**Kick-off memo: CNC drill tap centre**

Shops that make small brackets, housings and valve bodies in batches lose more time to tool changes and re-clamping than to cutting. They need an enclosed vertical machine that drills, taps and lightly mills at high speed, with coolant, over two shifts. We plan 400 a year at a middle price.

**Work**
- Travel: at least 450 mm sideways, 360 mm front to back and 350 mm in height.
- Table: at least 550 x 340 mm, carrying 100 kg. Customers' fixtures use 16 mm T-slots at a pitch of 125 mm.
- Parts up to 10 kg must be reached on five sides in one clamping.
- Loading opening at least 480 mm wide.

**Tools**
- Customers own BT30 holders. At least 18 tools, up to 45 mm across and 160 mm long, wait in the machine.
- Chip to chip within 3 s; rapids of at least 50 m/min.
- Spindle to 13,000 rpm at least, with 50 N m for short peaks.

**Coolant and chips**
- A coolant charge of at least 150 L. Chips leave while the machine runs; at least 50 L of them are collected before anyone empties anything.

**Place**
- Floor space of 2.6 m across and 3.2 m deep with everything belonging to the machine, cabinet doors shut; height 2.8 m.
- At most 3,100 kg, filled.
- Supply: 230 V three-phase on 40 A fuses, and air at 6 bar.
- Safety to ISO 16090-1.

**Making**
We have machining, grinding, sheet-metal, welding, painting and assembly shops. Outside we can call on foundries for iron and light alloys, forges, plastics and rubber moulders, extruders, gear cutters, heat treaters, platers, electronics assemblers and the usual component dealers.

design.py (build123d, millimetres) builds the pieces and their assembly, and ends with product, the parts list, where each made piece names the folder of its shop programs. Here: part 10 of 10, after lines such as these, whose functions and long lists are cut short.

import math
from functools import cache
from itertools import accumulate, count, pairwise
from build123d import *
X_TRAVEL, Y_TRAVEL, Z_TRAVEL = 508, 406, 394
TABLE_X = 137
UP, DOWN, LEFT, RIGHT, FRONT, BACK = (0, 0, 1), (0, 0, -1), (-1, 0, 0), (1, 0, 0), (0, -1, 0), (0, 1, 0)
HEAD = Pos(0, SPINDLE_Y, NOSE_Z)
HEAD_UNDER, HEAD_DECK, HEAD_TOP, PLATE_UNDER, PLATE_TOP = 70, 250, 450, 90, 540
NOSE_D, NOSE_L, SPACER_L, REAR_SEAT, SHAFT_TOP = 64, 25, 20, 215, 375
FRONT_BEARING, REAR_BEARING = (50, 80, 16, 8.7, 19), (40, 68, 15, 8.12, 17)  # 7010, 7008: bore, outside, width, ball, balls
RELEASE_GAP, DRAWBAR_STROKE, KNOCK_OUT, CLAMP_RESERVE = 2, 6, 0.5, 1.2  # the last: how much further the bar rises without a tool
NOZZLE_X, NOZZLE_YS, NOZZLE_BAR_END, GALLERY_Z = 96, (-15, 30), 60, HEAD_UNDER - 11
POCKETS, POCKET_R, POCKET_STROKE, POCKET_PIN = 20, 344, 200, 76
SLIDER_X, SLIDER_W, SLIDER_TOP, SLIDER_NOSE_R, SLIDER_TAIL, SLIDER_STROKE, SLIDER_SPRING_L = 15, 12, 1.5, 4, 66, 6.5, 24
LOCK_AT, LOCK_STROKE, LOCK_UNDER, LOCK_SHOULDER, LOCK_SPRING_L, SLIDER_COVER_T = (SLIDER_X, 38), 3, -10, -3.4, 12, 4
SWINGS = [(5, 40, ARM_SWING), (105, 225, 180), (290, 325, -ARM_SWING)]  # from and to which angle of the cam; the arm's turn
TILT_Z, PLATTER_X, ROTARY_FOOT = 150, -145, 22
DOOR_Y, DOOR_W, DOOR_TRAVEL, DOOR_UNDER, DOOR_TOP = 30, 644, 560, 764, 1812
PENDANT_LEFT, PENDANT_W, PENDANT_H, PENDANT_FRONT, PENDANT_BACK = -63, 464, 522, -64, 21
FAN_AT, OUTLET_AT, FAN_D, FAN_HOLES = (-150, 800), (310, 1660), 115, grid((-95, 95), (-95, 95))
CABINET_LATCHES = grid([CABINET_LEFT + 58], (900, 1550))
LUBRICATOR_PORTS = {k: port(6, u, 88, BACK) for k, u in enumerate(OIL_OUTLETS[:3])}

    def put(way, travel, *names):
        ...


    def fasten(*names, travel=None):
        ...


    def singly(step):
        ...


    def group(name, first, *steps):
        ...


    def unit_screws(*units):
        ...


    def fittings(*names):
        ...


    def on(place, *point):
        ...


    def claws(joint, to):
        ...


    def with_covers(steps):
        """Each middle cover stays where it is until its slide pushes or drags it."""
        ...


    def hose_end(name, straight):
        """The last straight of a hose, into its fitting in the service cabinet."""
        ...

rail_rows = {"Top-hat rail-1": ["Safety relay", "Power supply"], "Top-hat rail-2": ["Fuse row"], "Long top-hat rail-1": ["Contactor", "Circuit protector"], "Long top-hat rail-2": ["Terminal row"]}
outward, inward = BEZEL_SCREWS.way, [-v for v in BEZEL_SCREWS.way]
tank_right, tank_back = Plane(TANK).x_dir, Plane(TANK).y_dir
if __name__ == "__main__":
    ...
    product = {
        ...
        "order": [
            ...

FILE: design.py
            group("cabinet", ["Cabinet"], put(BACK, 20, "Cabinet rim"), put(RIGHT, 20, "Cabinet hinge pin"), put(BACK, 15, "Earth stud-1"), put(BACK, 15, "Earth nut-1"), put(FRONT, 15, "Upper cable entry", "Lower cable entry"),
                  put(DOWN, 20, "Auger cable clip"), put(RIGHT, 20, "Dump valve"), *fasten("Auger clip screw", "Dump valve screw")),
            put(BACK, 40, "@cabinet"), *fasten("Cabinet screw"),
            put(BACK, 310, "Gear plate"), *fasten("Gear plate screw"),
            put(BACK, 300, "Spindle drive", "Axis drive", "Small servo drive", "Main breaker", "Controller", "Top-hat rail", "Long top-hat rail"), put(BACK, 300, "Wire duct", "Upright duct"),
            *fasten("Switchgear screw", "Top-hat rail screw", "Duct screw"), *[put(BACK, 300, *names) for names in rail_rows.values()], put(BACK, 250, "Duct lid"), put(BACK, 250, "Upright duct lid"),
            put(BACK, 300, "Board spacer"), put(BACK, 300, "IO board"), *fasten("Board screw"),
            put(UP, 20, "Braking resistor"), put(RIGHT, 20, "Mains inlet", "Valve cover"), *fasten("Resistor screw", "Inlet screw", "Valve cover screw"),
            put(RIGHT, 20, "Mains gland", "Mains outlet", "Cover buffer"), *fasten("Outlet screw"),
            group("cabinet door", ["Cabinet door"], put(RIGHT, 20, "Cabinet hinge socket"), put(FRONT, 25, "Cabinet door seal", "Earth stud-2"), put(FRONT, 15, "Earth nut-2"), put(BACK, 25, "Latch housing-1", "Latch housing-2"),
                  put(BACK, 20, "Breaker handle base"), put(FRONT, 25, "Handle nut", "Cabinet latch nut")),
            {"put": ["@cabinet door"], "path": [[0, 0, 22], [0, 120, 0]]}, put(BACK, 250, "Breaker shaft"), put(BACK, 20, "Breaker handle"),
            *[{"put": [f"Latch cam-{k}"], "path": [[0, -30, 0], [0, 0, FAN_AT[1] - z], [FAN_AT[0] - x, 0, 0], [0, 120, 0]]} for k, (x, z) in enumerate(CABINET_LATCHES, 1)],
            put(BACK, 120, "Filter fan", "Outlet filter"), *fasten("Fan screw"),
            group("changer cover", ["Changer shield"], put(RIGHT, 20, "Changer hood"), put(RIGHT, 20, "Changer cheek")),
            put(UP, 600, "@changer cover"), put(FRONT, 220, "Changer wing"), *fasten("Hood screw", "Shield screw", "Tray shield screw"),
            group("service cabinet", ["Service cabinet"], put(BACK, 20, "Service hinge pin", "Latch keeper"), put(FRONT, 15, "Service grommet"), put(RIGHT, 10, "Keeper buffer")),
            put(RIGHT, 170, "@service cabinet"), *fasten("Service front screw", "Service rear screw"),
            group("filter train", ["Coolant filter head", "Coolant filter can"], put(BACK, 12, "Filter elbow-1"), put(FRONT, 12, "Filter elbow-2"), put(DOWN, 12, "Nipple-1"),
                  put(DOWN, 60, "Coolant valve", "Coolant valve coil"), *fittings("filter", "nozzles")),
            group("filter plate", ["Filter plate"], put(RIGHT, 20, "@filter train"), *unit_screws(0, 1)),
            group("spindle air train", ["Air regulator-1", "Air gauge-1", "Spindle air knob"], put(FRONT, 12, "Air elbow-3"), put(BACK, 12, "Long nipple"),
                  put(BACK, 12, "Release valve", "Release valve coil"), put(BACK, 12, "Valve elbow-1"), *fittings("lube plate", "release", "to pump", "purge")),
            group("lube plate", ["Lube plate"], put(RIGHT, 20, "Lubricator", "Oil tank", "Oil pump", "Metering bank", "Filler cap"), *unit_screws(2), *fittings("pump", *[f"oil {k}" for k in LUBRICATOR_PORTS]),
                  put(UP, 150, "@spindle air train"), *unit_screws(3, 4)),
            group("main air train", ["Water separator"], put(FRONT, 12, "Air elbow-1"), put(UP, 12, "Air elbow-2"),
                  *[put(BACK, 12, *names) for names in (["Nipple-2"], ["Air regulator-2", "Air gauge-2", "Main air knob"], ["Nipple-3"], ["Air manifold"], ["Short nipple"], ["Brake valve", "Brake valve coil"], ["Valve elbow-2"])],
                  *fittings("separator", "to lube plate", "pocket", "air gun", "brakes")),
            group("air plate", ["Air plate"], put(RIGHT, 20, "@main air train"), *unit_screws(5, 6, 7)),
            *[put(RIGHT, 170, f"@{name} plate") for name in ("filter", "lube", "air")], *fasten("Service plate screw"),
            group("service door", ["Service door"], put(BACK, 20, "Service hinge socket"), put(RIGHT, 25, "Latch housing-3"), put(LEFT, 25, "Service latch nut")),
            {"put": ["@service door"], "path": [[0, 0, 22], [40, 0, 0]]}, put(LEFT, 30, "Latch cam-3"),
            group("control panel", ["Keypad"], put(outward, 10, "Screen"), put(outward, 10, "Screen seal")),
            group("fascia", ["Pendant bezel"], put(inward, 20, "@control panel"), *fasten("Control panel screw"), put(outward, 50, "Green button", "Red button"),
                  put(outward, 10, "Emergency stop label"), put(outward, 50, "Emergency stop body", "Emergency stop head"), put(inward, 45, "Emergency stop nut"), put(inward, 45, "Emergency stop contacts"),
                  put(outward, 50, "Jog encoder", "Jog dial"), put(inward, 45, "Button nut")),
            group("pendant", ["Pendant case"], put(UP, PENDANT_H + 10, "Pendant post"),
                  put(outward, 20, "Pendant rim"), put(inward, 15, "Pendant gland"), put(outward, 15, "Gland nut"), put(UP, 50, "Beacon", "Beacon lens"), put(DOWN, 45, "Beacon nut"), put(outward, 60, "@fascia"), *fasten("Bezel screw")),
            put(UP, 20, "Friction washer"), put(FRONT, 120, "@pendant"), put(DOWN, 90, "Lower pivot screw"), put(UP, 45, "Upper pivot screw"), *fasten("Pendant stop screw", travel=20),
            group("holster", ["Holster plate"], put(FRONT, 20, "Holster tube")), put(FRONT, 20, "@holster"), *fasten("Holster screw"),
            put(FRONT, 20, "Shelf"), *fasten("Shelf screw"), put(DOWN, 20, "Tool vise"), *fasten("Vise screw"),
            {"put": ["Air gun-1"], "path": [[0, 0, 2.5], [0, -30, 0]]},
            group("chute", ["Chip chute"], put(tank_back, 20, "Chute leg")),
            group("tank", ["Tank"], *singly(put(tank_back, 1020, "Tank baffle")), put(tank_back, 320, "Tank screen"), put(-tank_back, 20, "Tank front"), put(tank_back, 20, "Tank back"), put(-tank_back, 20, "Tank handle"),
                  put(UP, 130, "Tank castor bracket"), put(DOWN, 20, "Tank castor"), put(UP, 20, "Tank lid"), *fasten("Tank lid screw"),
                  put(UP, 180, "Coolant pump", "Line strainer", "Level switch", "Drain hose clip"), *singly(*fasten("Pump screw")), *fasten("Strainer screw", "Level switch screw", "Drain clip screw"),
                  put(UP, 80, "@chute"), *fasten("Chute screw"), put(UP, 90, "Chip basket")),
            put(tank_right, 300, "@tank"),
            group("bin", ["Chip bin"], put(FRONT, 20, "Bin end-1"), put(BACK, 20, "Bin end-2"), put(BACK, 20, "Bin handle"), put(UP, 190, "Bin castor bracket"), put(DOWN, 20, "Bin castor")),
            put(BACK, 400, "@bin"),
        ],
        "show": with_covers([
            {"move": {"x axis": -TABLE_X - PLATTER_X, "y axis": Y_TRAVEL / 2}, "seconds": 0.7},
            {"move": {"z axis": -190, "spindle": 1440}, "seconds": 0.9},
            {"move": {"z axis": -60, "spindle": 0}, "seconds": 0.6},
            {"move": {"x axis": 110, "y axis": 380, "tilt": 90, "platter": 180}, "seconds": 0.7},
            {"move": {"z axis": -280, "spindle": 1440}, "seconds": 0.7},
            {"move": {"z axis": 0, "spindle": 2880, "carousel": 360}, "seconds": 1},
            {"move": {"x axis": -380, "y axis": 0, "tilt": 0, "pocket fork": POCKET_STROKE}, "seconds": 0.8},
            {"move": {"changer cam": 22, **claws("lock", LOCK_STROKE)}, "seconds": 0.2},
            {"move": {"changer cam": 30, **claws("slider", SLIDER_STROKE)}, "seconds": 0.1},
            {"move": {"changer cam": SWINGS[0][1]}, "seconds": 0.1},
            {"move": {"release": RELEASE_GAP + DRAWBAR_STROKE - KNOCK_OUT, **claws("slider", 0)}, "seconds": 0.2},
            {"move": {"release": 0, **claws("slider", SLIDER_STROKE)}, "seconds": 0.2},
            {"move": {"changer cam": 22}, "seconds": 0.2},
            {"move": {"changer cam": 15, **claws("slider", 0)}, "seconds": 0.1},
            {"move": {"changer cam": 0, **claws("lock", 0), "x axis": 0}, "seconds": 0.5},
            {"move": {"door": DOOR_TRAVEL, "left auger": 90, "right auger": 90}, "seconds": 0.8},
        ]),
        "tolerances": {
            "Spindle shaft": {"general": "ISO 2768-fH", "features": [
                {"at": [d / 2 + 0.006, 0, z + width / 2], "size": "js5", "ra": 0.4} for (d, _, width, *_), z in ((FRONT_BEARING, NOSE_L), (REAR_BEARING, REAR_SEAT))]},
            "Spindle housing": {"general": "ISO 2768-fH", "features": [
                {"at": [0, 0, z + width / 2], "size": "H5", "ra": 0.4} for (_, _, width, *_), z in ((FRONT_BEARING, NOSE_L), (REAR_BEARING, REAR_SEAT))]},
            "together": [["Base", "Column"], ["Arm shaft", "Lift collar"], ["Changer bracket", "Cam box"], ["Changer bracket", "Cam box lid"], ["Cam box lid", "Cam box"]],
        },
        "carries": [{"on": ["Table-1"], "newtons": 1110}],
        "fills": [{"in": "Tank-1", "of": "water", "litres": 170}, {"in": "Cam box-1", "of": "mineral oil", "litres": 4.4}, {"in": "Oil tank-1", "of": "mineral oil", "litres": 1.7}],
        "spec": {
            "grams": 2495000 + 95000 + 172000,
            "volts": 230,
            "watts": 14000,
            "rpm": 15000,
            "mates": [["Spindle shaft-1", "BT30 spindle"], ["Table-1", "T-slot 16"], ["Pocket-1", "BT30 pot"]],
            "loads": [{"joint": "x axis", "newtons": 11300}, {"joint": "y axis", "newtons": 11300}, {"joint": "z axis", "newtons": 18700}, {"joint": "spindle", "newton_metres": 62}, {"in": "Release cylinder-1", "bar": 6}],
            "flows": [
                {"of": "air", "bar": 6, "in": hose_end("separator", 0)[1], "out": hose_end("air gun", 0)[1], "bore": 4},
                {"of": "air", "bar": 6, "in": hose_end("lube plate", 0)[1], "out": hose_end("purge", 0)[1], "bore": 2},
                {"of": "water", "bar": 2, "in": on(HEAD, NOZZLE_X, NOZZLE_BAR_END + 20, GALLERY_Z), "out": on(HEAD, NOZZLE_X, NOZZLE_YS[0], HEAD_UNDER - 30), "bore": 5},
            ],
        },
    }
